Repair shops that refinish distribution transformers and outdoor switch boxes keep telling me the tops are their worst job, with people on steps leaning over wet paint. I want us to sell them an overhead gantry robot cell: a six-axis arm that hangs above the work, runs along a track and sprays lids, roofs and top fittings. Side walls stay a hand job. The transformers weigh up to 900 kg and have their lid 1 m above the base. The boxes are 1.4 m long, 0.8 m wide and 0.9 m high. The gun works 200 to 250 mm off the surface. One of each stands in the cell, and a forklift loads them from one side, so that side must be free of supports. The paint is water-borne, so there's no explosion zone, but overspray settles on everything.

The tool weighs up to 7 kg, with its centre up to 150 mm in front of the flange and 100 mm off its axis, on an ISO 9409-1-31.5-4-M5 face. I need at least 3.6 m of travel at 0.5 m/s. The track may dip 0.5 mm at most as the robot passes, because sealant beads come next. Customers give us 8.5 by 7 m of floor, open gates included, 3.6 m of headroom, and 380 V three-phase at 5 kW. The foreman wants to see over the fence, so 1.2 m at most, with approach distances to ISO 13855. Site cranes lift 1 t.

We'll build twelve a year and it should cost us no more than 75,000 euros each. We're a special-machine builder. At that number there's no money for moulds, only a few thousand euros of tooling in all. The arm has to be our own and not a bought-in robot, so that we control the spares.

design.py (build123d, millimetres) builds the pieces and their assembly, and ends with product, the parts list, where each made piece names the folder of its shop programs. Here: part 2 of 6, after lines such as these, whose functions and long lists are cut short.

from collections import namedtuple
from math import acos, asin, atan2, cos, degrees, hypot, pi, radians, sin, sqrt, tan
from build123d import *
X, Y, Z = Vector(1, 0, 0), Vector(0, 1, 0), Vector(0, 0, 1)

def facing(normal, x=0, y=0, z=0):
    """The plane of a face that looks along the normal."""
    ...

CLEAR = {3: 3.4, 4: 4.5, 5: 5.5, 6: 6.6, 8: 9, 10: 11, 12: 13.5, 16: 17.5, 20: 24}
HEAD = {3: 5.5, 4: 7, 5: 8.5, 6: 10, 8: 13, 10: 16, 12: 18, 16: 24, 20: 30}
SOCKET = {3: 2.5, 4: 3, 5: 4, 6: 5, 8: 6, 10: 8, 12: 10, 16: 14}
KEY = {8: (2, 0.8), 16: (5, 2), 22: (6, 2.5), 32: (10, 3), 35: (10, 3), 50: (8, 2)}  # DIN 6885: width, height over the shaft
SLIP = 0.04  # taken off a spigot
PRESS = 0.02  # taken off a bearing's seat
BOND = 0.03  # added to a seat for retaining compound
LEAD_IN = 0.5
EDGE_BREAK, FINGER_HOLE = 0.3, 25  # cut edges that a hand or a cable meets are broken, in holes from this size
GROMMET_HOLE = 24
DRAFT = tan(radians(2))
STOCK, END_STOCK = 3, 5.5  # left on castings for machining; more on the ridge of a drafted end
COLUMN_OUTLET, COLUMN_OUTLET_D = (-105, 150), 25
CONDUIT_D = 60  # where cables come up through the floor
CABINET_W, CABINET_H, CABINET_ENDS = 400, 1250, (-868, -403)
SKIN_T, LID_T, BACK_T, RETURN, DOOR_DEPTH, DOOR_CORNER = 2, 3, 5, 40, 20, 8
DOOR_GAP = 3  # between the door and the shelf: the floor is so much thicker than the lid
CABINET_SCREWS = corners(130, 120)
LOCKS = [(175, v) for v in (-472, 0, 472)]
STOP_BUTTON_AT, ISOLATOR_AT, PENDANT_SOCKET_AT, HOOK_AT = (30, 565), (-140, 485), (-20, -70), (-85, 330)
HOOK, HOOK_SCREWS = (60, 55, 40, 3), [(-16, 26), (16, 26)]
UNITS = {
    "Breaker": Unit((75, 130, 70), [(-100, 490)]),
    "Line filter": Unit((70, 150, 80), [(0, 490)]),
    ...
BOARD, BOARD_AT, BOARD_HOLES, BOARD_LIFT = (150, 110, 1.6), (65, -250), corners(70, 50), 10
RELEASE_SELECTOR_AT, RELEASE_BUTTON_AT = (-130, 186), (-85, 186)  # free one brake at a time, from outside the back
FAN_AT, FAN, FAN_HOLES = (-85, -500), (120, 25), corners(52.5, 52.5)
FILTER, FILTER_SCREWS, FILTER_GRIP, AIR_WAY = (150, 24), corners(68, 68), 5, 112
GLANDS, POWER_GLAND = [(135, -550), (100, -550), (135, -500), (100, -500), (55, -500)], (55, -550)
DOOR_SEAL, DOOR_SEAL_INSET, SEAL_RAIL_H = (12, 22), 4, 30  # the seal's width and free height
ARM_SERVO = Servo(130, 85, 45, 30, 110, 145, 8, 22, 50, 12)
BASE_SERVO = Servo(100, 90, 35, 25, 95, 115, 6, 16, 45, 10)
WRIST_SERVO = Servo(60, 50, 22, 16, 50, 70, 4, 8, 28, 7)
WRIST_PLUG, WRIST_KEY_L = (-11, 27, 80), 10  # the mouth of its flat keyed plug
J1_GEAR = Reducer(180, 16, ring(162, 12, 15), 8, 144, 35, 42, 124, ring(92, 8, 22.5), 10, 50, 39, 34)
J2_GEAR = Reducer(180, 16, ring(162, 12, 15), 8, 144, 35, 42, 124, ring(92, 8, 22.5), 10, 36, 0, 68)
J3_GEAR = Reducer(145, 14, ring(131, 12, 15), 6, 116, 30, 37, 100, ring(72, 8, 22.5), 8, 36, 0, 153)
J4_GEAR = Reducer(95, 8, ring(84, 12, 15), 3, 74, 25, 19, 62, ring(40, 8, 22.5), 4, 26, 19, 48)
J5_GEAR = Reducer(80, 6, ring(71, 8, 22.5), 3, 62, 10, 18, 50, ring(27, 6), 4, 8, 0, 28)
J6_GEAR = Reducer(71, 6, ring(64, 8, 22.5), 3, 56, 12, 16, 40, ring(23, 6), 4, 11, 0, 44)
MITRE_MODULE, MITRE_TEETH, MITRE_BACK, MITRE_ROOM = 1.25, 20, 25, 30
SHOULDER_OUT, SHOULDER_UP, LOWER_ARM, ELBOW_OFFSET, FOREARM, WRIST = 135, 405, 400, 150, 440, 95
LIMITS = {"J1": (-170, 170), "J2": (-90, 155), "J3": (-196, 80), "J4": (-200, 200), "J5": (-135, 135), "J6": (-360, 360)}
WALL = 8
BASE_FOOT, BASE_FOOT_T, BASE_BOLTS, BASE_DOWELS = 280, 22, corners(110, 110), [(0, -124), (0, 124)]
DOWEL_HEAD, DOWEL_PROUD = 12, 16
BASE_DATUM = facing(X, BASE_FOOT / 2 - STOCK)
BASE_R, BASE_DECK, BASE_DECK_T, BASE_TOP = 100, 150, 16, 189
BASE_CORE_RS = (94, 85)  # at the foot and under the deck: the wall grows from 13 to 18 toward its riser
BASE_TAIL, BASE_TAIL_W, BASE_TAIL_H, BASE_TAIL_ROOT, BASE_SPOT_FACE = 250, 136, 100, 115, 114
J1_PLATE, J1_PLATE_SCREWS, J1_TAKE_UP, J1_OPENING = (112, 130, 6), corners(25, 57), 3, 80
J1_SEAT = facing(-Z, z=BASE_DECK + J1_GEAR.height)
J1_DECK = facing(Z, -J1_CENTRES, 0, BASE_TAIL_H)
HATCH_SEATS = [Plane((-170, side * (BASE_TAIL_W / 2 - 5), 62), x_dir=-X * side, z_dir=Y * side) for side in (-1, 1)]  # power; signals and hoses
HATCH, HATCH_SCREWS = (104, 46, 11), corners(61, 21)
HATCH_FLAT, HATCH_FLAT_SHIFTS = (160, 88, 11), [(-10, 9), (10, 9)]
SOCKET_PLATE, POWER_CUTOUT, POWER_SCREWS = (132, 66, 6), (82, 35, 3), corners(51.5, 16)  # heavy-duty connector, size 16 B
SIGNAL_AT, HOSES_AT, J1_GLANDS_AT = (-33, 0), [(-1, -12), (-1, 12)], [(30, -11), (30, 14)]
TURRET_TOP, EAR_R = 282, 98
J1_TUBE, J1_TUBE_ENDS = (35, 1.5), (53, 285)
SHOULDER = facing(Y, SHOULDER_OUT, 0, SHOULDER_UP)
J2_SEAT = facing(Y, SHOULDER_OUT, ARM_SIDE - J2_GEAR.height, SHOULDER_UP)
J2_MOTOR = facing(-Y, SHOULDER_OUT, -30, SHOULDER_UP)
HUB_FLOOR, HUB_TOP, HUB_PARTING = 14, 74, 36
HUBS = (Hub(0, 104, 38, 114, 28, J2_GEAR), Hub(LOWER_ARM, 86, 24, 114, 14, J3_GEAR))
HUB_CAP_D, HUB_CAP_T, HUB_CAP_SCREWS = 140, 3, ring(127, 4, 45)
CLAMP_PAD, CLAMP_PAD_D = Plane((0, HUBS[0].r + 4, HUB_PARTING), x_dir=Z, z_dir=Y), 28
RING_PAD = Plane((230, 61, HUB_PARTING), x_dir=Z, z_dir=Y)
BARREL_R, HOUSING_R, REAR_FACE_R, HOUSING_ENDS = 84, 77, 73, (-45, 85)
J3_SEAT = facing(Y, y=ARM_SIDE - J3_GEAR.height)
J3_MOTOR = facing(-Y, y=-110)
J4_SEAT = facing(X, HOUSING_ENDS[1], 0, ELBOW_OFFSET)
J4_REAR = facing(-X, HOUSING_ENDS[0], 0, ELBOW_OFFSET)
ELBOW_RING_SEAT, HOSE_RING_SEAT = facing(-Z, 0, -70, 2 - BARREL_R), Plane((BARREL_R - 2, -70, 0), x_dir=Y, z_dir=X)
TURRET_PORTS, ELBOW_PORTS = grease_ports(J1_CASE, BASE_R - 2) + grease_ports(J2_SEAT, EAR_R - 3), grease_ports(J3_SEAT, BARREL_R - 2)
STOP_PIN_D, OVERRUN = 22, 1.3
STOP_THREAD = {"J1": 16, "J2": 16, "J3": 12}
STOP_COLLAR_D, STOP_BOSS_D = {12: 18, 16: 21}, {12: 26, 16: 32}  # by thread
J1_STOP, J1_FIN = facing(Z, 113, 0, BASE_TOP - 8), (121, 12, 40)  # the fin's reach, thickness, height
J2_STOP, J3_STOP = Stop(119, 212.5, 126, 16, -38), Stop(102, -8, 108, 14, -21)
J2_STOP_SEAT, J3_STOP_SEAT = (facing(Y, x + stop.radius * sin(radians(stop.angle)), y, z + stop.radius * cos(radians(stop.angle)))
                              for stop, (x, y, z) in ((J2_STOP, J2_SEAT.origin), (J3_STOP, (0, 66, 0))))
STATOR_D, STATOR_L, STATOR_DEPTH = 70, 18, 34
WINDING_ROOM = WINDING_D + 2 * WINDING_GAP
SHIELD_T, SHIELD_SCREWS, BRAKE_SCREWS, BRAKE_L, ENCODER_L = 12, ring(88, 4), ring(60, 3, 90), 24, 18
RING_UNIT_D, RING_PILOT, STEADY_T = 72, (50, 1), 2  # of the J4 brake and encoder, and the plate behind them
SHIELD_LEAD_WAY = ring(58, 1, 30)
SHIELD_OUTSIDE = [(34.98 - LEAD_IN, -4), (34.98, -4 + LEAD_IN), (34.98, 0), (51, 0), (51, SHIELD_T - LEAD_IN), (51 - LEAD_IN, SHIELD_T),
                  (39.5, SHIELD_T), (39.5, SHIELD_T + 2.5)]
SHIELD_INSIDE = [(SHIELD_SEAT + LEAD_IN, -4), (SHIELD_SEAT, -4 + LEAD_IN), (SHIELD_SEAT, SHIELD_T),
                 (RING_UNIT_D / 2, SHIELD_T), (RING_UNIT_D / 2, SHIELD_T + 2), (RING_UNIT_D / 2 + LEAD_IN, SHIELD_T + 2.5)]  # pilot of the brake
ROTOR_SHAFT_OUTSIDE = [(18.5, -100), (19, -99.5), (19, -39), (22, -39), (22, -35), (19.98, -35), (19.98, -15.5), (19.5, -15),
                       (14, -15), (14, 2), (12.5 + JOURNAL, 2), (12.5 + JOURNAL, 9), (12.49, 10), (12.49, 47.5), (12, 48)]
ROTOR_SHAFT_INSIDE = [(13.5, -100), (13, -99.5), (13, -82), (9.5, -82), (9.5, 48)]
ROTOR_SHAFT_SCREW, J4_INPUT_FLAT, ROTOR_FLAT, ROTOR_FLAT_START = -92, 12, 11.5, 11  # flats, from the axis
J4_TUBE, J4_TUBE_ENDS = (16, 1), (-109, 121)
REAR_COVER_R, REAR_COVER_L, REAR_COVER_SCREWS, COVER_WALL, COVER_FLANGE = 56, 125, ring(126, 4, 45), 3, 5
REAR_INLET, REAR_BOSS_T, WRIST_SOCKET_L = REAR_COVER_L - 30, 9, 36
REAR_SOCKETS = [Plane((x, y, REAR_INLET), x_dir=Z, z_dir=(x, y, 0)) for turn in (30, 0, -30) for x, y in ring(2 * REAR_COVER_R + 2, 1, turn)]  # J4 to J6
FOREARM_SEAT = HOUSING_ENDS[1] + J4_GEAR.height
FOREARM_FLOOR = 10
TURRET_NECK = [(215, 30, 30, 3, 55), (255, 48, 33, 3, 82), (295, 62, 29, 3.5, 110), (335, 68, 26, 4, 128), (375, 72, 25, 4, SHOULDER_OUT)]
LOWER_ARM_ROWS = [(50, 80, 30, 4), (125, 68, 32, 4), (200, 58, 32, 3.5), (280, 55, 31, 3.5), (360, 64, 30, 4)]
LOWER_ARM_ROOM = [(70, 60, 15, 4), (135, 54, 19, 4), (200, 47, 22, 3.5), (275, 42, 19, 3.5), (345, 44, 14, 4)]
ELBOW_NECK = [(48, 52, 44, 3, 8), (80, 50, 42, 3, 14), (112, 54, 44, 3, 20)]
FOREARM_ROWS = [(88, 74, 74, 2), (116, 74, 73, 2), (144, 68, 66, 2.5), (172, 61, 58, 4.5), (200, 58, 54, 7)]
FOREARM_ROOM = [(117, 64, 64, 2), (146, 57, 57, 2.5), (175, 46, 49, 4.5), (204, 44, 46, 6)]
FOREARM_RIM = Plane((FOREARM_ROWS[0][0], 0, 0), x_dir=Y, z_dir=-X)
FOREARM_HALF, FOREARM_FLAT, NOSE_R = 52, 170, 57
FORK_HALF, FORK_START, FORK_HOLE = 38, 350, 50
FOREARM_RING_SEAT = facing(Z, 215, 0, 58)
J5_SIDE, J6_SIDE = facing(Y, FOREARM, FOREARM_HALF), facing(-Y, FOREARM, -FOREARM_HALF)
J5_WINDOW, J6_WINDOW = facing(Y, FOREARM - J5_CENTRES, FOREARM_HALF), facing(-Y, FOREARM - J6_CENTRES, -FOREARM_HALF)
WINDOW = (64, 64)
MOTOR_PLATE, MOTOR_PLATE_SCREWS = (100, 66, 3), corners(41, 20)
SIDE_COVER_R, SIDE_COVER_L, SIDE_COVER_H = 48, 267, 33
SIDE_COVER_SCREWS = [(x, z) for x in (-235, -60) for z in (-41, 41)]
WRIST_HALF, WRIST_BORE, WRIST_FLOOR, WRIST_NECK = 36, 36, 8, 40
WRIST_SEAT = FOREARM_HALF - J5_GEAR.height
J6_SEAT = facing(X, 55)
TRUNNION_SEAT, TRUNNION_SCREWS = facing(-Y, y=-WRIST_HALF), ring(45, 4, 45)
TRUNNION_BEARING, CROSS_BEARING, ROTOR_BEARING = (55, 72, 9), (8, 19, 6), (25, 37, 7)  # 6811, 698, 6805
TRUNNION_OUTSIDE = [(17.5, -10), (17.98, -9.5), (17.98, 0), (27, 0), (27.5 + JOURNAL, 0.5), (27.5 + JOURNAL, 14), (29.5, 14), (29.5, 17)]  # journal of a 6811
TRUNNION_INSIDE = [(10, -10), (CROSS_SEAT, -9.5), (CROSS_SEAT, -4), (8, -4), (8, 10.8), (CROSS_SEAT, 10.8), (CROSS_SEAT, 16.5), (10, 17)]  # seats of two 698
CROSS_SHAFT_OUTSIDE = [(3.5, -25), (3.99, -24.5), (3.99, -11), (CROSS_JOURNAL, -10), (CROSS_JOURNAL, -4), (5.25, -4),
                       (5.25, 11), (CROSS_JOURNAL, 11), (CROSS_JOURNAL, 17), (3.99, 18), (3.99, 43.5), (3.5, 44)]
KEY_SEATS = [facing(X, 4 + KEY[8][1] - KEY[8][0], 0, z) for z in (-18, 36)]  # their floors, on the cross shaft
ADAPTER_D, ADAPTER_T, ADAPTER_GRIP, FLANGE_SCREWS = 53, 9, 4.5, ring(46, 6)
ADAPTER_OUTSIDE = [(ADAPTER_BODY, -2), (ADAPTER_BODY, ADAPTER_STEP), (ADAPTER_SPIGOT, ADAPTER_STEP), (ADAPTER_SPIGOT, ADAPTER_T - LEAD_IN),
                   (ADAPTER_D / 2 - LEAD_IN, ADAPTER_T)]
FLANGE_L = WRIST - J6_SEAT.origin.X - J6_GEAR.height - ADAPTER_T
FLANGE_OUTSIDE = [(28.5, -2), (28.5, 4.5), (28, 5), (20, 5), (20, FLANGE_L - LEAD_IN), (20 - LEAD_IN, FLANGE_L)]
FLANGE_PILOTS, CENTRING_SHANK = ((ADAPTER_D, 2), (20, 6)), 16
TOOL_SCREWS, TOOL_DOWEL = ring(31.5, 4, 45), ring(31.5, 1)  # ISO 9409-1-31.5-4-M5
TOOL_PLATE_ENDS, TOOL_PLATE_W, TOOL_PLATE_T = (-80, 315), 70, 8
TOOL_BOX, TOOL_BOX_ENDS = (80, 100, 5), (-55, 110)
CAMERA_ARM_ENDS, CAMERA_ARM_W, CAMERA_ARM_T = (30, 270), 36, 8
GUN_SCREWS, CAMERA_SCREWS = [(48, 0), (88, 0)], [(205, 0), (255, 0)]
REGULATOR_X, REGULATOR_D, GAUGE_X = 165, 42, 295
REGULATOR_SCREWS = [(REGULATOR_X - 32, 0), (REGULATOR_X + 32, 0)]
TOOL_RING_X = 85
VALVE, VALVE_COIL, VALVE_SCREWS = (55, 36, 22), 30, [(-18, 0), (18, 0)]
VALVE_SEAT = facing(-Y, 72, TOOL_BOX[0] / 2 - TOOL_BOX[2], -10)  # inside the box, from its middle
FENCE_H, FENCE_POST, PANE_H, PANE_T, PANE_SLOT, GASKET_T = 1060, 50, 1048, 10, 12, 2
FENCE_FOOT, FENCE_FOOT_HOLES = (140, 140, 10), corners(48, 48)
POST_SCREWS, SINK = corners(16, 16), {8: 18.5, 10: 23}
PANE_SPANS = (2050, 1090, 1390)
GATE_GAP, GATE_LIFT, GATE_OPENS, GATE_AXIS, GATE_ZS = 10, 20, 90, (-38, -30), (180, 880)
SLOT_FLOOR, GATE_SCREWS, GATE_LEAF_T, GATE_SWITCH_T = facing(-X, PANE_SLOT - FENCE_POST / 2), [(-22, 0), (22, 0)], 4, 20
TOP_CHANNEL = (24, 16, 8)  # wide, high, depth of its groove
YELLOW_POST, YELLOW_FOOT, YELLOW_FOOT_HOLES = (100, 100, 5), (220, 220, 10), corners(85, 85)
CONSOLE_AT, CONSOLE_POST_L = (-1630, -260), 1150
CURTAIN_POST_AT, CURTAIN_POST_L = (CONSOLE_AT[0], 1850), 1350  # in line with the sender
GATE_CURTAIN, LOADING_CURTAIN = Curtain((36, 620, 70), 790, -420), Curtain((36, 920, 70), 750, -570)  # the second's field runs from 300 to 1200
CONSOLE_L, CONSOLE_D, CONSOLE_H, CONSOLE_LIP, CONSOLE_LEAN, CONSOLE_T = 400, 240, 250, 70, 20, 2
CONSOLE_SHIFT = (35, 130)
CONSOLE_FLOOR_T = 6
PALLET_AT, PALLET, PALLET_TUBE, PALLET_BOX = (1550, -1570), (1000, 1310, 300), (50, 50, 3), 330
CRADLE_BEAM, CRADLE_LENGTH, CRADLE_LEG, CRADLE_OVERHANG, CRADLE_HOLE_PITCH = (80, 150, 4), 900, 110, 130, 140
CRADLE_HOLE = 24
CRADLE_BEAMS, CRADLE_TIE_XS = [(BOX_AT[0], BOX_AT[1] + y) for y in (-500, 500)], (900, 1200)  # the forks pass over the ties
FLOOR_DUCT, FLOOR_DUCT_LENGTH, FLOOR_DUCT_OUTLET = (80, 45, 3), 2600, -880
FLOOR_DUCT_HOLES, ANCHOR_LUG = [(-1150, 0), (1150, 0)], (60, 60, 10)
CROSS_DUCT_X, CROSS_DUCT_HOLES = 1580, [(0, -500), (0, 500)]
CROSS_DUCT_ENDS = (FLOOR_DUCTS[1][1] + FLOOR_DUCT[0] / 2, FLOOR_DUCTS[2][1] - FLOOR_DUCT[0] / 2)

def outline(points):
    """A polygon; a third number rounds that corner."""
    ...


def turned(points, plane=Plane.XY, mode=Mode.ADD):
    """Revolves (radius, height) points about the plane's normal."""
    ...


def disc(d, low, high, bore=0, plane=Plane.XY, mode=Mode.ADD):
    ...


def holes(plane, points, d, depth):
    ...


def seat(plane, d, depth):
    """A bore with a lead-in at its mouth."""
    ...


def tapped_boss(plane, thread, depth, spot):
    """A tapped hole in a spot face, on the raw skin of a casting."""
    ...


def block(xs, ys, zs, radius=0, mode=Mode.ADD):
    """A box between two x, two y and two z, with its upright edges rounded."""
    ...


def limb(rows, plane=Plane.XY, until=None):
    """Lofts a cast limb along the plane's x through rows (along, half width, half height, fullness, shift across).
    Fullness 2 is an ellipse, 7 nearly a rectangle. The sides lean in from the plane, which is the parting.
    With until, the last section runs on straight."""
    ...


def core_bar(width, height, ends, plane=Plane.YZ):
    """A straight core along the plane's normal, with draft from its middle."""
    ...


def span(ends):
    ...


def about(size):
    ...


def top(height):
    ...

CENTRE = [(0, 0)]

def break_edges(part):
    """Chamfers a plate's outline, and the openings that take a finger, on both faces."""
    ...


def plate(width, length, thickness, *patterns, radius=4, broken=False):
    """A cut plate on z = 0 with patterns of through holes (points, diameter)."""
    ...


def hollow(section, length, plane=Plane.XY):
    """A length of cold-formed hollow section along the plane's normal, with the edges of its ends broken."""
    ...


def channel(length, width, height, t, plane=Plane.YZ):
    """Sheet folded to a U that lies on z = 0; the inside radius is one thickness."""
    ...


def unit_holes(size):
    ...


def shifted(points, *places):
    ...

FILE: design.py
# ======== Cabinet

def make_cabinet_side():
    depth = span(CABINET_ENDS)
    with BuildPart() as part:
        channel(CABINET_H - 2 * LID_T, depth, RETURN, SKIN_T)
        holes(facing(-Y, y=-depth / 2), [(v, CABINET_W / 2 - u) for u, v in LOCKS], 8.75, SKIN_T)  # M6 clinch nuts
    return part.part


def make_cabinet_floor():
    return plate(span(CABINET_ENDS) + BACK_T, CABINET_W, LID_T + DOOR_GAP, (CABINET_SCREWS, 6), radius=2, broken=True)


def make_cabinet_lid():
    return plate(span(CABINET_ENDS) + BACK_T, CABINET_W, LID_T, (CENTRE, AIR_WAY), (FILTER_SCREWS, 4), radius=2, broken=True)


def make_seal_rail():
    """Joins the sides' returns above and below the door's opening, so that the seal lies on steel all round."""
    return plate(SEAL_RAIL_H, CABINET_W - 2 * RETURN, SKIN_T, radius=0)


def make_cabinet_back():
    unit_screws = [p for unit in UNITS.values() for p in shifted(unit_holes(unit.size), *unit.places)]
    return plate(CABINET_W, CABINET_H - 2 * LID_T, BACK_T, (unit_screws, 5), (shifted(FAN_HOLES + FILTER_SCREWS, FAN_AT), 4), ([FAN_AT], AIR_WAY),
                 (shifted(BOARD_HOLES, BOARD_AT), 3), (GLANDS, 20.5), ([POWER_GLAND], 32.5), ([RELEASE_SELECTOR_AT, RELEASE_BUTTON_AT], 22.5), radius=2, broken=True)


def make_cabinet_door():
    """Its outer face lies on z = 0; x is u and y is -v."""
    with BuildPart() as part:
        channel(CABINET_W - DOOR_CORNER, CABINET_H, DOOR_DEPTH, SKIN_T)
        channel(CABINET_H - DOOR_CORNER, CABINET_W, DOOR_DEPTH, SKIN_T, Plane.XZ)
        for points, d in ((LOCKS, 12), ([STOP_BUTTON_AT, ISOLATOR_AT, PENDANT_SOCKET_AT], 22.5), (shifted(HOOK_SCREWS, HOOK_AT), CLEAR[5])):
            holes(facing(-Z), points, d, SKIN_T)
    return part.part


def make_pendant_hook():
    with BuildPart() as part:
        channel(*HOOK)
        holes(facing(-Y, y=-HOOK[1] / 2), HOOK_SCREWS, CLEAR[5], HOOK[3])
    return part.part


def make_brake_board():
    return plate(*BOARD, (BOARD_HOLES, 3.2), radius=0)


# ======== Arm castings: the skin as cast, the room that the core leaves, then the machining

def blend(part, radius):
    """Fillets the sharp inside corners of a casting."""
    def hollow_corner(edge):
        faces, at = [f for f in part.faces() if edge in f.edges()], edge @ 0.5
        if len(faces) != 2:
            return False
        first, second = (face.normal_at(at) for face in faces)
        return first.get_angle(second) > 10 and part.part.is_inside(at + (first - second).normalized() * 0.3)
    fillet(part.edges().filter_by(hollow_corner), radius)


def draft_end(plane, stock, reach):
    """Cuts an end that stands square to the parting to a shallow roof; the plane's x lies in the parting."""
    eaves = stock - reach * DRAFT
    roof = outline([(0, stock), (reach, eaves), (reach, stock + 5), (-reach, stock + 5), (-reach, eaves)])
    extrude(Plane(plane.origin, x_dir=plane.y_dir, z_dir=plane.x_dir) * roof, reach, both=True, mode=Mode.SUBTRACT)


def rim_of(part, plane):
    """The outer edge of the flat face that lies on the plane."""
    return min(part.faces().filter_by(plane), key=lambda face: (face.center() - plane.origin).length).outer_wire()


def stop_boss(face, thread):
    """Rises from the parting at y = 0 to the seat of a stop pin."""
    r, length = STOP_BOSS_D[thread] / 2, face.origin.Y
    turned([(0, -length), (r + length * DRAFT, -length), (r, 2, 2), (0, 2)], face)


def stop_seat(face, thread):
    tapped_boss(face, thread, 2 * thread, STOP_COLLAR_D[thread] + 1)


def stop_lugs(hub, stop, limits):
    """Two ribs on a hub of the lower arm; limits are the pin's last angles, seen from that arm."""
    beyond = OVERRUN + degrees(asin((STOP_PIN_D + stop.thickness) / (2 * stop.radius)))
    length, root = HUB_PARTING - stop.start, hub.r - 8
    grown = length * tan(radians(1.2))
    with BuildSketch(facing(Z, hub.x, 0, HUB_PARTING)) as ribs:
        with Locations(Rot(0, 0, min(limits) - beyond), Rot(0, 0, max(limits) + beyond)), Locations(((root + stop.reach) / 2, 0)):
            RectangleRounded(stop.reach - root + 2 * grown, stop.thickness + 2 * grown, 4)
    extrude(ribs.sketch, -length, taper=1.2)
    extrude(ribs.sketch, 4, taper=20)


def base_skin():
    cup = J1_GEAR.flange_d / 2 + 2
    with BuildPart() as part:
        with BuildSketch(top(-STOCK)), Locations((-BASE_TAIL / 2, 0)):
            RectangleRounded(BASE_TAIL, BASE_TAIL_W, 24)
        extrude(amount=BASE_TAIL_H + 2 * STOCK, taper=2)
        turned([(0, -STOCK), (BASE_R + 7, -STOCK), (BASE_R + 1, BASE_TOP, 2), (0, BASE_TOP)], Plane.XY.rotated((0, 0, 90)))
        blend(part, 6)
        with BuildSketch(top(-STOCK)), Locations((BASE_R, 0)):  # rib under the J1 stop
            SlotOverall(66, 40)
        extrude(amount=J1_STOP.origin.Z + 2 + STOCK, taper=1.2)
        blend(part, 3.5)
        with BuildSketch(top(-STOCK)):
            RectangleRounded(BASE_FOOT, BASE_FOOT, 30)
        extrude(amount=BASE_FOOT_T + STOCK + 2, taper=2)
        blend(part, 3)
        turned([(0, BASE_DECK + STOCK), (cup, BASE_DECK + STOCK, 5), (cup + 1.5, BASE_TOP), (0, BASE_TOP)], mode=Mode.SUBTRACT)
    return part.part


def base_room():
    """The core of the column and the tail, with its print below."""
    ceiling, print_end, (wide, narrow) = BASE_DECK - BASE_DECK_T - 2, -33, BASE_CORE_RS
    with BuildPart() as part:
        with BuildSketch(top(-STOCK)) as plan, Locations((-BASE_TAIL / 2, 0)):
            RectangleRounded(BASE_TAIL - 22, BASE_TAIL_W - 22, 14)
        extrude(amount=BASE_TAIL_H + STOCK - 12, taper=2)
        extrude(plan.sketch, print_end + STOCK, taper=2)
        turned([(0, print_end), (wide - 1, print_end), (wide, -STOCK), (narrow, ceiling, 8), (0, ceiling)])
    return part.part


def make_arm_base():
    with BuildPart() as part:
        add(base_skin())
        add(base_room(), mode=Mode.SUBTRACT)
        for face in (facing(-Z), BASE_DATUM):
            split(bisect_by=face, keep=Keep.BOTTOM)
        ledge = rim_of(part, top(BASE_FOOT_T + 2)).edges().filter_by(lambda e: e.length > WALL and (e @ 0.5).cross(Z).length > BASE_DATUM.origin.X - 1)
        chamfer(ledge + rim_of(part, facing(-Z)).edges(), EDGE_BREAK)
        holes(top(BASE_FOOT_T + 2), BASE_BOLTS, 30, 2)
        holes(top(BASE_FOOT_T), BASE_BOLTS, CLEAR[16], BASE_FOOT_T)
        holes(facing(-Z), BASE_DOWELS, 10, BASE_FOOT_T + 2)
        seat(top(BASE_DECK + STOCK), J1_GEAR.output_d, STOCK)
        holes(top(BASE_DECK), J1_GEAR.output_holes, CLEAR[10], BASE_DECK_T)
        holes(top(BASE_DECK), CENTRE, J1_GEAR.shaft + 6, BASE_DECK_T)
        holes(top(BASE_DECK - BASE_DECK_T), CENTRE, BASE_SPOT_FACE, 2)
        block((-BASE_TAIL, -BASE_TAIL_ROOT), about(BASE_TAIL_W), (BASE_TAIL_H, BASE_TOP), mode=Mode.SUBTRACT)
        chamfer(rim_of(part, J1_DECK).edges().sort_by(Axis.X)[:-1], EDGE_BREAK)
        seat(J1_DECK, J1_OPENING, 12)
        holes(J1_DECK, servo_holes(BASE_SERVO), BASE_SERVO.screw + 2 * J1_TAKE_UP + 1, 12)  # room for the tips of the motor's screws
        holes(J1_DECK, J1_PLATE_SCREWS, 5, 12)
        for hatch, shift in zip(HATCH_SEATS, HATCH_FLAT_SHIFTS):
            with BuildSketch(hatch), Locations(shift):
                RectangleRounded(*HATCH_FLAT)
            extrude(amount=8, mode=Mode.SUBTRACT)
            with BuildSketch(hatch):
                RectangleRounded(*HATCH)
            extrude(amount=-12, mode=Mode.SUBTRACT)
            holes(hatch, HATCH_SCREWS, 4, 12)
        stop_seat(J1_STOP, STOP_THREAD["J1"])
    return part.part


def make_base_motor_plate():
    """Its slots tension the J1 belt."""
    with BuildPart() as part:
        add(plate(*J1_PLATE, (CENTRE, BASE_SERVO.spigot + 0.4), (servo_holes(BASE_SERVO), BASE_SERVO.screw), radius=10))
        with BuildSketch(), Locations(*J1_PLATE_SCREWS):
            SlotCenterToCenter(2 * J1_TAKE_UP, CLEAR[5])
        extrude(amount=J1_PLATE[2], mode=Mode.SUBTRACT)
    return part.part


def make_socket_plate():
    """Closes the near hatch, through which the harness and the J1 belt are changed."""
    with BuildPart() as part:
        add(plate(*SOCKET_PLATE, (POWER_SCREWS, 4), (HATCH_SCREWS, CLEAR[4]), radius=6))
        with BuildSketch():
            RectangleRounded(*POWER_CUTOUT)
        extrude(amount=SOCKET_PLATE[2], mode=Mode.SUBTRACT)
    return part.part


def make_signal_plate():
    """Closes the far hatch; its threads have a pitch of 1.5."""
    return plate(*SOCKET_PLATE, ([SIGNAL_AT], 32), (HOSES_AT, 14), (J1_GLANDS_AT[:1], 20), (J1_GLANDS_AT[1:], 12), (HATCH_SCREWS, CLEAR[4]), radius=6)


def turret_skin():
    low, far, near = J1_SEAT.origin.Z - 2 * STOCK, J2_SEAT.origin.Y + STOCK, J2_MOTOR.origin.Y - STOCK
    with BuildPart() as part:
        turned([(0, low), (BASE_R, low), (BASE_R, TURRET_TOP - 14, 36), (0, TURRET_TOP + 3)], Plane.XY.rotated((0, 0, 180)))
        limb(TURRET_NECK, Plane((0, 0, 0), x_dir=Z, z_dir=Y))
        turned([(0, near), (EAR_R - 2, near, 8), (EAR_R, 0), (EAR_R - 2, far, 6), (0, far)], SHOULDER)
        blend(part, 8)
        draft_end(J1_SEAT, END_STOCK, BASE_R + 1)
        stop_boss(J2_STOP_SEAT, STOP_THREAD["J2"])
        reach, thickness, height = J1_FIN
        root, foot = BASE_R - 8, J1_SEAT.origin.Z
        fin = Plane.XZ * outline([(-root, foot), (-reach, foot, 3), (-reach, foot + height / 2, 10), (-root, foot + 1.2 * height)])
        extrude(fin, thickness / 2, both=True, taper=2)
    return part.part


def turret_rooms():
    """The cores under the dome and through the shoulder, with their prints."""
    low, r = J1_SEAT.origin.Z, J1_GEAR.body / 2 - STOCK
    with BuildPart() as dome:
        turned([(0, low - 65), (r, low - 65), (r, TURRET_TOP - 24, 20), (0, TURRET_TOP - 12)])
        draft_end(J1_SEAT, 63, r + 1)
    narrow, wide, step = ARM_SERVO.spigot / 2 - STOCK, J2_GEAR.body / 2 - STOCK, J2_SEAT.origin.Y - J2_GEAR.depth + 2
    with BuildPart() as shoulder:
        turned([(0, -63), (narrow - 2, -63), (narrow, step), (wide, step, 4), (wide - 2, 81), (0, 81)], SHOULDER)
    return dome.part, shoulder.part


def make_turret():
    with BuildPart() as part:
        add(turret_skin())
        add(turret_rooms(), mode=Mode.SUBTRACT)
        split(bisect_by=J1_SEAT, keep=Keep.BOTTOM)
        reducer_seat(J1_SEAT, J1_GEAR)
        disc(J1_TUBE[0] + 0.1, J1_SEAT.origin.Z, TURRET_TOP + 5, mode=Mode.SUBTRACT)
        for face in (J2_SEAT, J2_MOTOR):
            disc(2 * EAR_R, 0, STOCK, plane=face, mode=Mode.SUBTRACT)
        reducer_seat(J2_SEAT, J2_GEAR)
        servo_seat(J2_MOTOR, ARM_SERVO, 60)
        stop_seat(J2_STOP_SEAT, STOP_THREAD["J2"])
        for port in TURRET_PORTS:
            tapped_boss(port, 10, 28, 14)
        tip, sunk = BASE_R + EDGE_BREAK, 2 * EDGE_BREAK  # the rim's edge break runs on across the fin's foot
        turned([(tip - sunk - 1, 1), (tip + sunk + 1, 1), (tip, -sunk)], J1_SEAT, Mode.SUBTRACT)
    return part.part


def reducer_seat(plane, gear):
    seat(plane, gear.body, gear.depth + 1)
    holes(plane, gear.holes, gear.screw, 2.5 * gear.screw + 3)


def servo_seat(plane, servo, depth):
    seat(plane, servo.spigot, depth)
    holes(plane, servo_holes(servo), servo.screw, 2.5 * servo.screw)


def lower_arm_skin():
    with BuildPart() as part:
        limb(LOWER_ARM_ROWS, top(HUB_PARTING))
        for hub, outward in zip(HUBS, (-X, X)):
            cup = hub.gear.flange_d / 2 + 2
            turned([(0, -STOCK), (cup, -STOCK, 4), (cup + 1.5, -hub.skirt, 2), (hub.r - 2.5, -hub.skirt, 2), (hub.r, HUB_PARTING),
                    (hub.r - 2, HUB_TOP + STOCK, hub.r - 68), (0, HUB_TOP + STOCK)], Plane((hub.x, 0, 0), x_dir=outward))
        blend(part, 3)
        for pad in (CLAMP_PAD, RING_PAD):
            turned([(0, -8), (CLAMP_PAD_D / 2, -8), (CLAMP_PAD_D / 2, 2), (0, 3)], pad)
        stop_lugs(HUBS[0], J2_STOP, [J2_STOP.angle - end for end in LIMITS["J2"]])
        stop_lugs(HUBS[1], J3_STOP, [J3_STOP.angle + end for end in LIMITS["J3"]])
    return part.part


def lower_arm_room():
    """The core through both hubs and the limb, with a print in each hub's opening."""
    with BuildPart() as part:
        limb(LOWER_ARM_ROOM, top(HUB_PARTING))
        for hub in HUBS:
            r, neck = hub.r - WALL - 2, hub.opening / 2 - STOCK
            turned([(0, HUB_FLOOR + 2), (r, HUB_FLOOR + 2, 6), (r, HUB_TOP - 11, hub.cove), (neck, HUB_TOP - 11), (neck - 2, HUB_TOP + 40), (0, HUB_TOP + 40)], facing(Z, hub.x))
    return part.part


def make_lower_arm():
    with BuildPart() as part:
        add(lower_arm_skin())
        add(lower_arm_room(), mode=Mode.SUBTRACT)
        split(bisect_by=top(HUB_TOP), keep=Keep.BOTTOM)
        for pad in (CLAMP_PAD, RING_PAD):
            tapped_boss(pad, 6, 18, CLAMP_PAD_D + 6)
        for hub in HUBS:
            seat(facing(-Z, hub.x, 0, -STOCK), hub.gear.output_d, STOCK)
            holes(facing(Z, hub.x, 0, HUB_TOP), CENTRE, hub.opening, HUB_TOP - HUB_FLOOR)
            holes(facing(Z, hub.x, 0, HUB_TOP), HUB_CAP_SCREWS, 4, 11)
            holes(facing(Z, hub.x, 0, HUB_FLOOR), hub.gear.output_holes, CLEAR[hub.gear.output_screw], HUB_FLOOR)
    return part.part


def make_hub_cap():
    with BuildPart() as part:
        disc(HUB_CAP_D, 0, HUB_CAP_T)
        holes(top(HUB_CAP_T), HUB_CAP_SCREWS, CLEAR[4], HUB_CAP_T)
    return part.part


def elbow_skin():
    far, near = J3_SEAT.origin.Y + STOCK, J3_MOTOR.origin.Y - STOCK
    rear, front = HOUSING_ENDS[0] - 2 * STOCK, HOUSING_ENDS[1] + 2 * STOCK
    with BuildPart() as part:
        turned([(0, rear), (70, rear), (HOUSING_R, rear + 29, 30), (HOUSING_R, front), (0, front)], facing(X, z=ELBOW_OFFSET))
        for end in (J4_SEAT, J4_REAR):
            draft_end(end, END_STOCK, HOUSING_R + 1)
        turned([(0, near), (BARREL_R - 2, near, 4), (BARREL_R + 1, 0), (BARREL_R - 1, far, 6), (0, far)], facing(Y))
        limb(ELBOW_NECK, Plane((0, 0, 0), x_dir=Z, z_dir=Y))
        stop_boss(J3_STOP_SEAT, STOP_THREAD["J3"])
    return part.part


def elbow_rooms():
    """The cores of the J3 barrel and the J4 housing, with their prints."""
    rear, front = HOUSING_ENDS
    r, wide = ARM_SERVO.spigot / 2 - STOCK, HOUSING_R - WALL - 2
    with BuildPart() as barrel:
        turned([(0, -145), (r - 1.5, -145), (r, -88), (62, -84, 6), (62, 4, 6), (r, 14), (r - 2, 88), (0, 88)], facing(Y))
    with BuildPart() as housing:
        turned([(0, rear - 42), (30, rear - 42), (30, rear + 40), (wide, rear + 42, 10), (wide, front - 22, 10), (34, front - 20), (34, front + 42), (0, front + 42)],
               facing(X, z=ELBOW_OFFSET))
        for end in (J4_SEAT, J4_REAR):
            draft_end(end, 40, 40)
    return barrel.part, housing.part


def make_elbow_housing():
    with BuildPart() as part:
        add(elbow_skin())
        add(elbow_rooms(), mode=Mode.SUBTRACT)
        for face, r in ((J3_SEAT, BARREL_R + 1), (J3_MOTOR, BARREL_R), (J4_SEAT, HOUSING_R + 1), (J4_REAR, REAR_FACE_R)):
            disc(2 * r, 0, 2 * STOCK, plane=face, mode=Mode.SUBTRACT)
        for face in (J3_MOTOR, J4_SEAT, J4_REAR):
            chamfer(rim_of(part, face).edges(), LEAD_IN)
        reducer_seat(J3_SEAT, J3_GEAR)
        servo_seat(J3_MOTOR, ARM_SERVO, 8)
        reducer_seat(J4_SEAT, J4_GEAR)
        seat(J4_REAR, STATOR_D, STATOR_DEPTH)
        holes(J4_REAR, CENTRE, WINDING_ROOM, 44)
        holes(J4_REAR, SHIELD_SCREWS + REAR_COVER_SCREWS, 4, 12)
        stop_seat(J3_STOP_SEAT, STOP_THREAD["J3"])
        for port in ELBOW_PORTS:
            tapped_boss(port, 10, 26, 14)
        for pad in (ELBOW_RING_SEAT, HOSE_RING_SEAT):
            tapped_boss(pad, 6, 13, 14)
    return part.part


def forearm_skin():
    with BuildPart() as part:
        limb(FOREARM_ROWS, until=FOREARM + NOSE_R + 3)
        with BuildSketch(Plane.XZ), Locations((FOREARM, 0)):
            Rectangle(2 * NOSE_R, 3 * NOSE_R, align=(Align.MIN, Align.CENTER))
            Circle(NOSE_R, mode=Mode.SUBTRACT)
        extrude(amount=2 * FOREARM_HALF, both=True, mode=Mode.SUBTRACT)
        draft_end(FOREARM_RIM, -0.5, 90)
        turned([(0, -6), (13, -6), (10, 2, 2), (0, 2)], FOREARM_RING_SEAT)
    return part.part


def forearm_room():
    """The core: bell, motor room, both windows and the fork's gap, with a print at each."""
    with BuildPart() as part:
        limb(FOREARM_ROOM, until=FORK_START - WALL)
        for window in (J5_WINDOW, J6_WINDOW):
            core_bar(*WINDOW, (-20, 30), window)
        disc(FORK_HOLE - 2 * STOCK, FORK_START - 20, FORK_START + 5, plane=facing(X))
        core_bar(2 * FORK_HALF - 1, 2 * NOSE_R + 26, (FORK_START, FOREARM + NOSE_R + 25))
    with BuildPart() as bell:
        turned([(0, 48), (66, 48), (66, FOREARM_SEAT - STOCK, 4), (0, FOREARM_SEAT - STOCK)], facing(X))
        draft_end(FOREARM_RIM, 38, 70)
    return part.part, bell.part


def make_forearm():
    floor = FOREARM_SEAT + FOREARM_FLOOR
    with BuildPart() as part:
        add(forearm_skin())
        add(forearm_room(), mode=Mode.SUBTRACT)
        for ys in ((FOREARM_HALF, 80), (-80, -FOREARM_HALF)):
            block((FOREARM_FLAT, FOREARM + 80), ys, about(160), mode=Mode.SUBTRACT)
        seat(facing(-X, FOREARM_SEAT - STOCK), J4_GEAR.output_d, STOCK)
        holes(facing(X, FORK_START), CENTRE, FORK_HOLE, FORK_START - floor)
        holes(facing(X, floor), J4_GEAR.output_holes, CLEAR[4], FOREARM_FLOOR)
        holes(facing(X, floor), CENTRE, J4_TUBE[0] + 0.1, FOREARM_FLOOR)
        cheek = FOREARM_HALF - FORK_HALF + 1
        holes(J5_SIDE, CENTRE, J5_GEAR.flange_d + 1, J5_GEAR.flange_t)
        seat(J5_SIDE.offset(-J5_GEAR.flange_t), J5_GEAR.body, cheek)
        holes(J5_SIDE, J5_GEAR.holes, 3, cheek)
        seat(J6_SIDE, TRUNNION_BEARING[1] + BOND, cheek)  # no shoulder: the ring is bonded where the J5 reducer's bearing puts it
        tapped_boss(FOREARM_RING_SEAT, 6, 14, 14)
        for side, window in ((J5_SIDE, J5_WINDOW), (J6_SIDE, J6_WINDOW)):
            holes(side, SIDE_COVER_SCREWS, 4, 10)
            holes(window, MOTOR_PLATE_SCREWS, 4, 11)
    return part.part


# ======== Arm: turned, milled and printed pieces

def make_wrist_body():
    front = J6_SEAT.origin.X
    with BuildPart() as part:
        with BuildSketch(Plane.XZ):
            Circle(WRIST_HALF)
            Rectangle(WRIST_NECK, 2 * WRIST_HALF, align=(Align.MIN, Align.CENTER))
        extrude(amount=WRIST_HALF, both=True)
        disc(J6_GEAR.flange_d, WRIST_NECK, front, plane=facing(X))
        reducer_seat(J6_SEAT, J6_GEAR)
        holes(J6_SEAT, CENTRE, MITRE_ROOM, front)
        seat(TRUNNION_SEAT, WRIST_BORE, WRIST_HALF + WRIST_SEAT - WRIST_FLOOR)
        holes(TRUNNION_SEAT, TRUNNION_SCREWS, 3, 11)
        seat(facing(Y, y=WRIST_HALF), J5_GEAR.output_d, WRIST_HALF - WRIST_SEAT)
        holes(facing(Y, y=WRIST_SEAT), J5_GEAR.output_holes, CLEAR[4], WRIST_FLOOR)
    return part.part


def make_wrist_trunnion():
    with BuildPart() as part:
        turned(TRUNNION_OUTSIDE + TRUNNION_INSIDE[::-1])
        holes(facing(-Z), TRUNNION_SCREWS, CLEAR[3], TRUNNION_OUTSIDE[-1][1])
    return part.part


def make_shaft_key():
    with BuildPart() as part:
        with BuildSketch():
            SlotOverall(WRIST_KEY_L, KEY[8][0])
        extrude(amount=KEY[8][0])
    return part.part


def make_cross_shaft():
    with BuildPart() as part:
        turned([(0, CROSS_SHAFT_OUTSIDE[0][1]), *CROSS_SHAFT_OUTSIDE, (0, CROSS_SHAFT_OUTSIDE[-1][1])])
        add([floor * make_shaft_key() for floor in KEY_SEATS], mode=Mode.SUBTRACT)
    return part.part


def make_flange_adapter():
    with BuildPart() as part:
        turned([(0, ADAPTER_OUTSIDE[0][1]), *ADAPTER_OUTSIDE, (0, ADAPTER_T)])
        seat(facing(-Z, z=ADAPTER_OUTSIDE[0][1]), J6_GEAR.output_d, -ADAPTER_OUTSIDE[0][1])
        holes(top(ADAPTER_T), J6_GEAR.output_holes, 7.5, ADAPTER_T - ADAPTER_GRIP)
        holes(top(ADAPTER_T), J6_GEAR.output_holes, CLEAR[4], ADAPTER_T)
        holes(top(ADAPTER_T), FLANGE_SCREWS, 3, ADAPTER_T - 1)
    return part.part

def make_tool_flange():
    with BuildPart() as part:
        turned([(0, FLANGE_OUTSIDE[0][1]), *FLANGE_OUTSIDE, (0, FLANGE_L)])
        seat(facing(-Z, z=FLANGE_OUTSIDE[0][1]), *FLANGE_PILOTS[0])
        seat(top(FLANGE_L), *FLANGE_PILOTS[1])
        holes(top(5), FLANGE_SCREWS, CLEAR[3], 5)
        holes(top(FLANGE_L), TOOL_SCREWS + TOOL_DOWEL, 5, FLANGE_L)
    return part.part


def make_rotor_shaft():
    with BuildPart() as part:
        turned(ROTOR_SHAFT_OUTSIDE + ROTOR_SHAFT_INSIDE[::-1])
        for way in (X, Y):
            holes(facing(way, z=ROTOR_SHAFT_SCREW).offset(19), CENTRE, 4, 8)
        block((ROTOR_FLAT, 13), about(12), (ROTOR_FLAT_START, ROTOR_SHAFT_OUTSIDE[-1][1]), mode=Mode.SUBTRACT)
    return part.part


def make_end_shield():
    with BuildPart() as part:
        turned(SHIELD_OUTSIDE + SHIELD_INSIDE[::-1])
        holes(top(SHIELD_T), SHIELD_SCREWS, CLEAR[4], SHIELD_T)
        holes(top(SHIELD_T), BRAKE_SCREWS, 3, 9)
        holes(top(SHIELD_T), SHIELD_LEAD_WAY, 7, SHIELD_T + 4)
    return part.part


def make_steady_plate():
    """Its bush carries the rear end of the forearm's guard tube clear of the rotor shaft."""
    with BuildPart() as part:
        disc(RING_UNIT_D + 4, 0, STEADY_T, J4_TUBE[0] + 2)
        holes(top(STEADY_T), BRAKE_SCREWS, CLEAR[3], STEADY_T)
        holes(top(STEADY_T), SHIELD_LEAD_WAY, 12, STEADY_T)
    return part.part


def guard_tube(section, ends):
    with BuildPart() as part:
        disc(section[0], *ends, bore=section[0] - 2 * section[1])
    return part.part


def make_base_guard_tube():
    return guard_tube(J1_TUBE, J1_TUBE_ENDS)


def make_forearm_guard_tube():
    return guard_tube(J4_TUBE, J4_TUBE_ENDS)


def make_motor_plate():
    """Its slots tension the belt."""
    with BuildPart() as part:
        add(plate(*MOTOR_PLATE, (CENTRE, WRIST_SERVO.spigot + 0.4), (servo_holes(WRIST_SERVO), CLEAR[4])))
        with BuildSketch(), Locations(*MOTOR_PLATE_SCREWS):
            SlotOverall(7.5, CLEAR[4])
        extrude(amount=MOTOR_PLATE[2], mode=Mode.SUBTRACT)
    return part.part


def make_rear_cover():
    r, end, t = REAR_COVER_R, REAR_COVER_L, COVER_WALL
    with BuildPart() as part:
        turned([(r - t, 0), (69, 0), (69, COVER_FLANGE, 2), (r, COVER_FLANGE, 2), (r - 3, end, 18), (0, end), (0, end - t), (r - 3 - t, end - t, 18 - t)])
        holes(top(COVER_FLANGE), REAR_COVER_SCREWS, CLEAR[4], COVER_FLANGE)
        for face in REAR_SOCKETS:
            disc(24, -REAR_BOSS_T, 0, plane=face)
            holes(face, CENTRE, 16.5, REAR_BOSS_T)
    return part.part


def side_cover_shell(inset):
    r = SIDE_COVER_R - inset
    with BuildPart() as part:
        with BuildSketch() as plan:
            Circle(r)
            Rectangle(SIDE_COVER_L - inset, 2 * r, align=(Align.MAX, Align.CENTER))
            fillet(plan.vertices().group_by(Axis.X)[0], 24 - inset)
        extrude(amount=SIDE_COVER_H - inset)
        fillet(part.edges().group_by(Axis.Z)[-1], 22 - inset)
    return part.part


def make_side_cover():
    with BuildPart() as room:
        add(side_cover_shell(COVER_WALL))
        holes(top(SIDE_COVER_H), SIDE_COVER_SCREWS, 14, SIDE_COVER_H)
    with BuildPart() as part:
        add(side_cover_shell(0))
        add(room.part, mode=Mode.SUBTRACT)
        holes(top(SIDE_COVER_H), SIDE_COVER_SCREWS, 8.5, SIDE_COVER_H - COVER_FLANGE)
        holes(top(COVER_FLANGE), SIDE_COVER_SCREWS, CLEAR[4], COVER_FLANGE)
    return part.part


# ======== Tool

def make_tool_plate():
    with BuildPart() as part:
        block(TOOL_PLATE_ENDS, about(TOOL_PLATE_W), (0, TOOL_PLATE_T), 15)
        for points, d in ((CENTRE, CENTRING_SHANK), (TOOL_SCREWS, CLEAR[5]), (TOOL_DOWEL, 5), ([(TOOL_RING_X, 0)], 6),
                          ([(REGULATOR_X, 0)], REGULATOR_D + 1), (REGULATOR_SCREWS, 4), ([(GAUGE_X, 0)], 8)):
            holes(top(TOOL_PLATE_T), points, d, TOOL_PLATE_T)
        break_edges(part)
    return part.part


def make_tool_box():
    _, height, wall = TOOL_BOX
    with BuildPart() as part:
        add(hollow(TOOL_BOX, span(TOOL_BOX_ENDS), Plane.YZ.offset(TOOL_BOX_ENDS[0])))
        holes(top(height / 2), TOOL_SCREWS, CLEAR[5], height)
        holes(top(height / 2), TOOL_SCREWS, 11, wall)
        holes(top(height / 2), GUN_SCREWS, 5, wall)
        holes(VALVE_SEAT, VALVE_SCREWS, CLEAR[4], wall)
    return part.part


def make_camera_arm():
    with BuildPart() as part:
        block(CAMERA_ARM_ENDS, about(CAMERA_ARM_W), (0, CAMERA_ARM_T), 6)
        holes(top(CAMERA_ARM_T), GUN_SCREWS, CLEAR[5], CAMERA_ARM_T)
        holes(top(CAMERA_ARM_T), CAMERA_SCREWS, 4, CAMERA_ARM_T)
    return part.part


# ======== Fence, console and stations

def fence_post_section():
    """An extrusion with a glazing slot in each face, and a screw port in each corner and in the middle."""
    with BuildSketch() as section:
        Rectangle(FENCE_POST, FENCE_POST)
        chamfer(section.vertices(), 2)
        with PolarLocations(FENCE_POST / 2, 4):
            Rectangle(2 * PANE_SLOT, PANE_T + 2 * GASKET_T, mode=Mode.SUBTRACT)
        with Locations(*POST_SCREWS):
            RegularPolygon(3.2, 8, mode=Mode.SUBTRACT)
        RegularPolygon(4, 8, mode=Mode.SUBTRACT)
    return section.sketch


def make_fence_post():
    """A push of 1.5 kN at its top puts 19 kN on each of two foot screws, which bear 30 kN."""
    with BuildPart() as part:
        extrude(fence_post_section(), FENCE_H)
        holes(facing(-Z), POST_SCREWS, 8, 26)
        holes(top(FENCE_H), CENTRE, 10, 26)
    return part.part


def make_gate_post():
    with BuildPart() as part:
        add(make_fence_post())
        holes(SLOT_FLOOR, shifted(GATE_SCREWS, *[(-z, 0) for z in GATE_ZS]), 6, FENCE_POST / 2 - PANE_SLOT)
    return part.part


def countersunk(blank, points, screw):
    with BuildPart() as part:
        add(blank)
        with Locations(facing(-Z)), Locations(*points):
            CounterSinkHole(CLEAR[screw] / 2, SINK[screw] / 2, counter_sink_angle=90)
    return part.part


def make_fence_foot():
    return countersunk(plate(*FENCE_FOOT, (FENCE_FOOT_HOLES, CLEAR[10]), radius=12), POST_SCREWS, 8)


def make_fence_cap():
    return countersunk(plate(FENCE_POST, FENCE_POST, FENCE_FOOT[2], radius=3), CENTRE, 10)


def top_channel_section():
    w, h, groove = TOP_CHANNEL
    gap = PANE_T / 2 + 0.2
    half = [(gap, 0), (gap, -groove), (w / 2, -groove), (w / 2, h - groove - 2), (w / 2 - 2, h - groove)]
    return half + [(-x, y) for x, y in half[::-1]]


def top_channel(pane_span):
    with BuildPart() as part:
        extrude(outline(top_channel_section()), (pane_span - FENCE_POST - 2) / 2, both=True)
    return part.part


def make_long_top_channel():
    return top_channel(PANE_SPANS[0])


def make_short_top_channel():
    return top_channel(PANE_SPANS[2])


def curtain_side(curtain):
    return Plane((YELLOW_POST[0] / 2, 0, curtain.z - YELLOW_FOOT[2]), x_dir=Y, z_dir=X)


def yellow_post(length, curtain):
    with BuildPart() as part:
        add(hollow(YELLOW_POST, length))
        holes(curtain_side(curtain), unit_holes(curtain.size), 5, YELLOW_POST[2])
        holes(curtain_side(curtain), [(0, curtain.outlet)], GROMMET_HOLE, YELLOW_POST[2])
    return part.part


def make_console_post():
    return yellow_post(CONSOLE_POST_L, GATE_CURTAIN)


def make_curtain_post():
    return yellow_post(CURTAIN_POST_L, GATE_CURTAIN)


def make_loading_post():
    return yellow_post(CURTAIN_POST_L, LOADING_CURTAIN)


def make_post_foot():
    return plate(*YELLOW_FOOT, (YELLOW_FOOT_HOLES, CLEAR[10]), (CENTRE, CONDUIT_D), radius=12)


def console_section(inset, radius):
    """Lip, sloping face and top of the console, from the front at x = 0 to the back."""
    lean = radians(CONSOLE_LEAN)
    knee = CONSOLE_LIP - inset * tan(lean / 2)
    ridge = inset + (CONSOLE_H - inset - knee) * tan(lean)
    return [(inset, 0), (inset, knee, radius), (ridge, CONSOLE_H - inset, radius), (CONSOLE_D, CONSOLE_H - inset)]


CONSOLE_FACE = Plane((0, CONSOLE_LIP, 0), x_dir=Z, z_dir=(-cos(radians(CONSOLE_LEAN)), sin(radians(CONSOLE_LEAN)), 0))
CONSOLE_PANEL, CONSOLE_PANEL_AT = (200, 130), (0, 95)
CONSOLE_BUTTON, CONSOLE_RESET, CONSOLE_START, CONSOLE_KEY = (facing(-X, 0, CONSOLE_LIP / 2, along) for along in (140, 60, -20, -100))
CONSOLE_BEACON = facing(Y, 130, CONSOLE_H, -100)
CONSOLE_HOLES = (CONSOLE_BUTTON, CONSOLE_RESET, CONSOLE_START, CONSOLE_KEY, CONSOLE_BEACON)


def make_console_hood():
    with BuildPart() as part:
        extrude(outline(console_section(0, 2 * CONSOLE_T) + console_section(CONSOLE_T, CONSOLE_T)[::-1]), CONSOLE_L / 2, both=True)
        along = part.edges().filter_by(Axis.Z)
        chamfer(part.faces().filter_by(Plane.XY).edges() + along.group_by(Axis.Y)[0] + along.group_by(Axis.X)[-1], EDGE_BREAK)
        with BuildSketch(CONSOLE_FACE), Locations(CONSOLE_PANEL_AT):
            RectangleRounded(*CONSOLE_PANEL, 2)
        extrude(amount=-CONSOLE_T, mode=Mode.SUBTRACT)
        for face in CONSOLE_HOLES:
            holes(face, CENTRE, 22.5, CONSOLE_T)
    return part.part


def make_console_cheek():
    with BuildPart() as part:
        extrude(outline([*console_section(CONSOLE_T, CONSOLE_T), (CONSOLE_D, 0)]), CONSOLE_T)
    return part.part


def make_console_back():
    return plate(CONSOLE_L, CONSOLE_H, CONSOLE_T, (CENTRE, 120), radius=2, broken=True)


def make_console_floor():
    return plate(CONSOLE_D + CONSOLE_T, CONSOLE_L, CONSOLE_FLOOR_T, ([(-CONSOLE_SHIFT[0], -CONSOLE_SHIFT[1])], CONDUIT_D), radius=2, broken=True)


def make_pallet_runner():
    return hollow(PALLET_TUBE, PALLET[0] - 2 * PALLET_TUBE[0])


def make_pallet_tie():
    return hollow(PALLET_TUBE, PALLET[1])


def make_pallet_leg():
    return hollow(PALLET_TUBE, PALLET[2] - 2 * PALLET_TUBE[1])


def make_pallet_header():
    return hollow(PALLET_TUBE, PALLET_BOX)


def cradle_holes(length):
    count = round(length / CRADLE_HOLE_PITCH)
    return [facing(-Y, CRADLE_HOLE_PITCH * (k - (count - 1) / 2), -CRADLE_BEAM[0] / 2) for k in range(count)]


def make_cradle_beam():
    with BuildPart() as part:
        add(hollow(CRADLE_BEAM, CRADLE_LENGTH, Plane.YZ.offset(-CRADLE_LENGTH / 2)))
        for mouth in cradle_holes(CRADLE_LENGTH):
            seat(mouth, CRADLE_HOLE, CRADLE_BEAM[2])
    return part.part


def make_floor_duct():
    with BuildPart() as part:
        add(hollow(FLOOR_DUCT, FLOOR_DUCT_LENGTH, Plane.YZ.offset(-FLOOR_DUCT_LENGTH / 2)))
        holes(top(FLOOR_DUCT[1] / 2), [(FLOOR_DUCT_OUTLET, 0), *FLOOR_DUCT_HOLES], COLUMN_OUTLET_D, FLOOR_DUCT[2])
        holes(top(0), FLOOR_DUCT_HOLES, CLEAR[10], FLOOR_DUCT[1])
    return part.part


def make_cross_duct():
    length = span(CROSS_DUCT_ENDS)
    with BuildPart() as part:
        add(hollow(FLOOR_DUCT, length, facing(Y, y=-length / 2)))
        holes(top(FLOOR_DUCT[1] / 2), CROSS_DUCT_HOLES, COLUMN_OUTLET_D, FLOOR_DUCT[2])
        holes(top(0), CROSS_DUCT_HOLES, CLEAR[10], FLOOR_DUCT[1])
    return part.part


def make_anchor_lug():
    return plate(*ANCHOR_LUG, (CENTRE, CLEAR[10]))


def make_cradle_leg():
    return hollow(CRADLE_BEAM, CRADLE_LEG)


def make_cradle_tie():
    return hollow(PALLET_TUBE, CRADLE_BEAMS[1][1] - CRADLE_BEAMS[0][1] - CRADLE_BEAM[0])


# ======== Bought: fasteners and bearings

def hexagon(across, low, high, mode=Mode.ADD):
    with BuildSketch(top(low)) as flats:
        RegularPolygon(across / 2, 6, major_radius=False)
    extrude(flats.sketch, high - low, mode=mode)


def make_cap_screw(d, length):
    with BuildPart() as part:
        turned([(0, -length), (d / 2, -length), (d / 2, 0), (HEAD[d] / 2, 0), (HEAD[d] / 2, d), (0, d)])
        hexagon(SOCKET[d], d / 2, d, Mode.SUBTRACT)
    return part.part


def make_hexagon_bolt(d, length):
    with BuildPart() as part:
        disc(d, -length, 0)
        hexagon(HEAD[d], 0, {8: 5.3, 16: 10}[d])
    return part.part


def make_countersunk_screw(d, length):
    with BuildPart() as part:
        turned([(0, -length), (d / 2, -length), (d / 2, -0.62 * d), (1.12 * d, 0), (0, 0)])
        hexagon(d / 2 + 1, -0.4 * d, 0, Mode.SUBTRACT)
    return part.part


def make_set_screw(d, length):
    with BuildPart() as part:
        disc(d, -length, 0)
        hexagon(d / 2, -d / 2, 0, Mode.SUBTRACT)
    return part.part


def make_nut(d, across, height):
    with BuildPart() as part:
        hexagon(across, 0, height)
        Hole(d / 2)
    return part.part


def make_lock_nut(d):
    across, flats, height = {5: (8, 4.7, 6.2), 6: (10, 5.2, 7)}[d]
    with BuildPart() as part:
        hexagon(across, 0, flats)
        turned([(0, flats), (0.47 * across, flats), (0.4 * across, height), (0, height)])
        Hole(d / 2)
    return part.part


def make_round(d, length, bore=0):
    """Washers, dowels, studs and plain rings."""
    with BuildPart() as part:
        disc(d, 0, length, bore)
    return part.part


def make_locating_pin(diamond=False):
    """Its head rests on the arm's base, so it can't drop. A diamond head lets the distance between the two holes stray."""
    with BuildPart() as part:
        disc(DOWEL_HEAD - PRESS, 0, DOWEL_PROUD)
        chamfer(part.edges().group_by(Axis.Z)[0], 2 * LEAD_IN)
        if diamond:
            extrude(outline([(7.5, 0), (0, 5.5), (-7.5, 0), (0, -5.5)]), DOWEL_PROUD, mode=Mode.INTERSECT)
        disc(10.03, DOWEL_PROUD, 30)
    return part.part


def make_tool_dowel():
    """Its diamond head only clocks the tool, which the flange's pilot centres. It is pressed home on the adapter, and the tool box shuts it in."""
    head = TOOL_PLATE_T - 0.6
    with BuildPart() as part:
        disc(5 - PRESS, 0, head)
        chamfer(part.edges().group_by(Axis.Z)[-1], LEAD_IN)
        extrude(outline([(2.2, 0), (0, 3), (-2.2, 0), (0, -3)]), head, mode=Mode.INTERSECT)
        disc(5 + PRESS, -FLANGE_L, 0)
    return part.part


def make_centring_pin():
    head, shank = (FLANGE_PILOTS[1][0] - SLIP / 2) / 2, (CENTRING_SHANK + PRESS) / 2
    with BuildPart() as part:
        turned([(0, -5), (head - LEAD_IN, -5), (head, LEAD_IN - 5), (head, 0), (shank, 0), (shank, 7), (shank - LEAD_IN, 7.5), (0, 7.5)])
    return part.part


def make_inner_ring(bore, outside, width):
    return make_round(bore + 0.32 * (outside - bore), width, bore)


def make_outer_ring(bore, outside, width):
    return make_round(outside, width, bore + 0.32 * (outside - bore) + 0.1)


def make_clinch_nut():
    with BuildPart() as part:
        turned([(3, -0.9), (4.375, -0.9), (4.375, 0), (5.55, 0), (5.55, 4.1), (3, 4.1)])
    return part.part


def make_standoff():
    with BuildPart() as part:
        hexagon(5.5, 0, BOARD_LIFT)
        disc(3, -5, 0)
        holes(top(BOARD_LIFT), CENTRE, 3, 7)
    return part.part
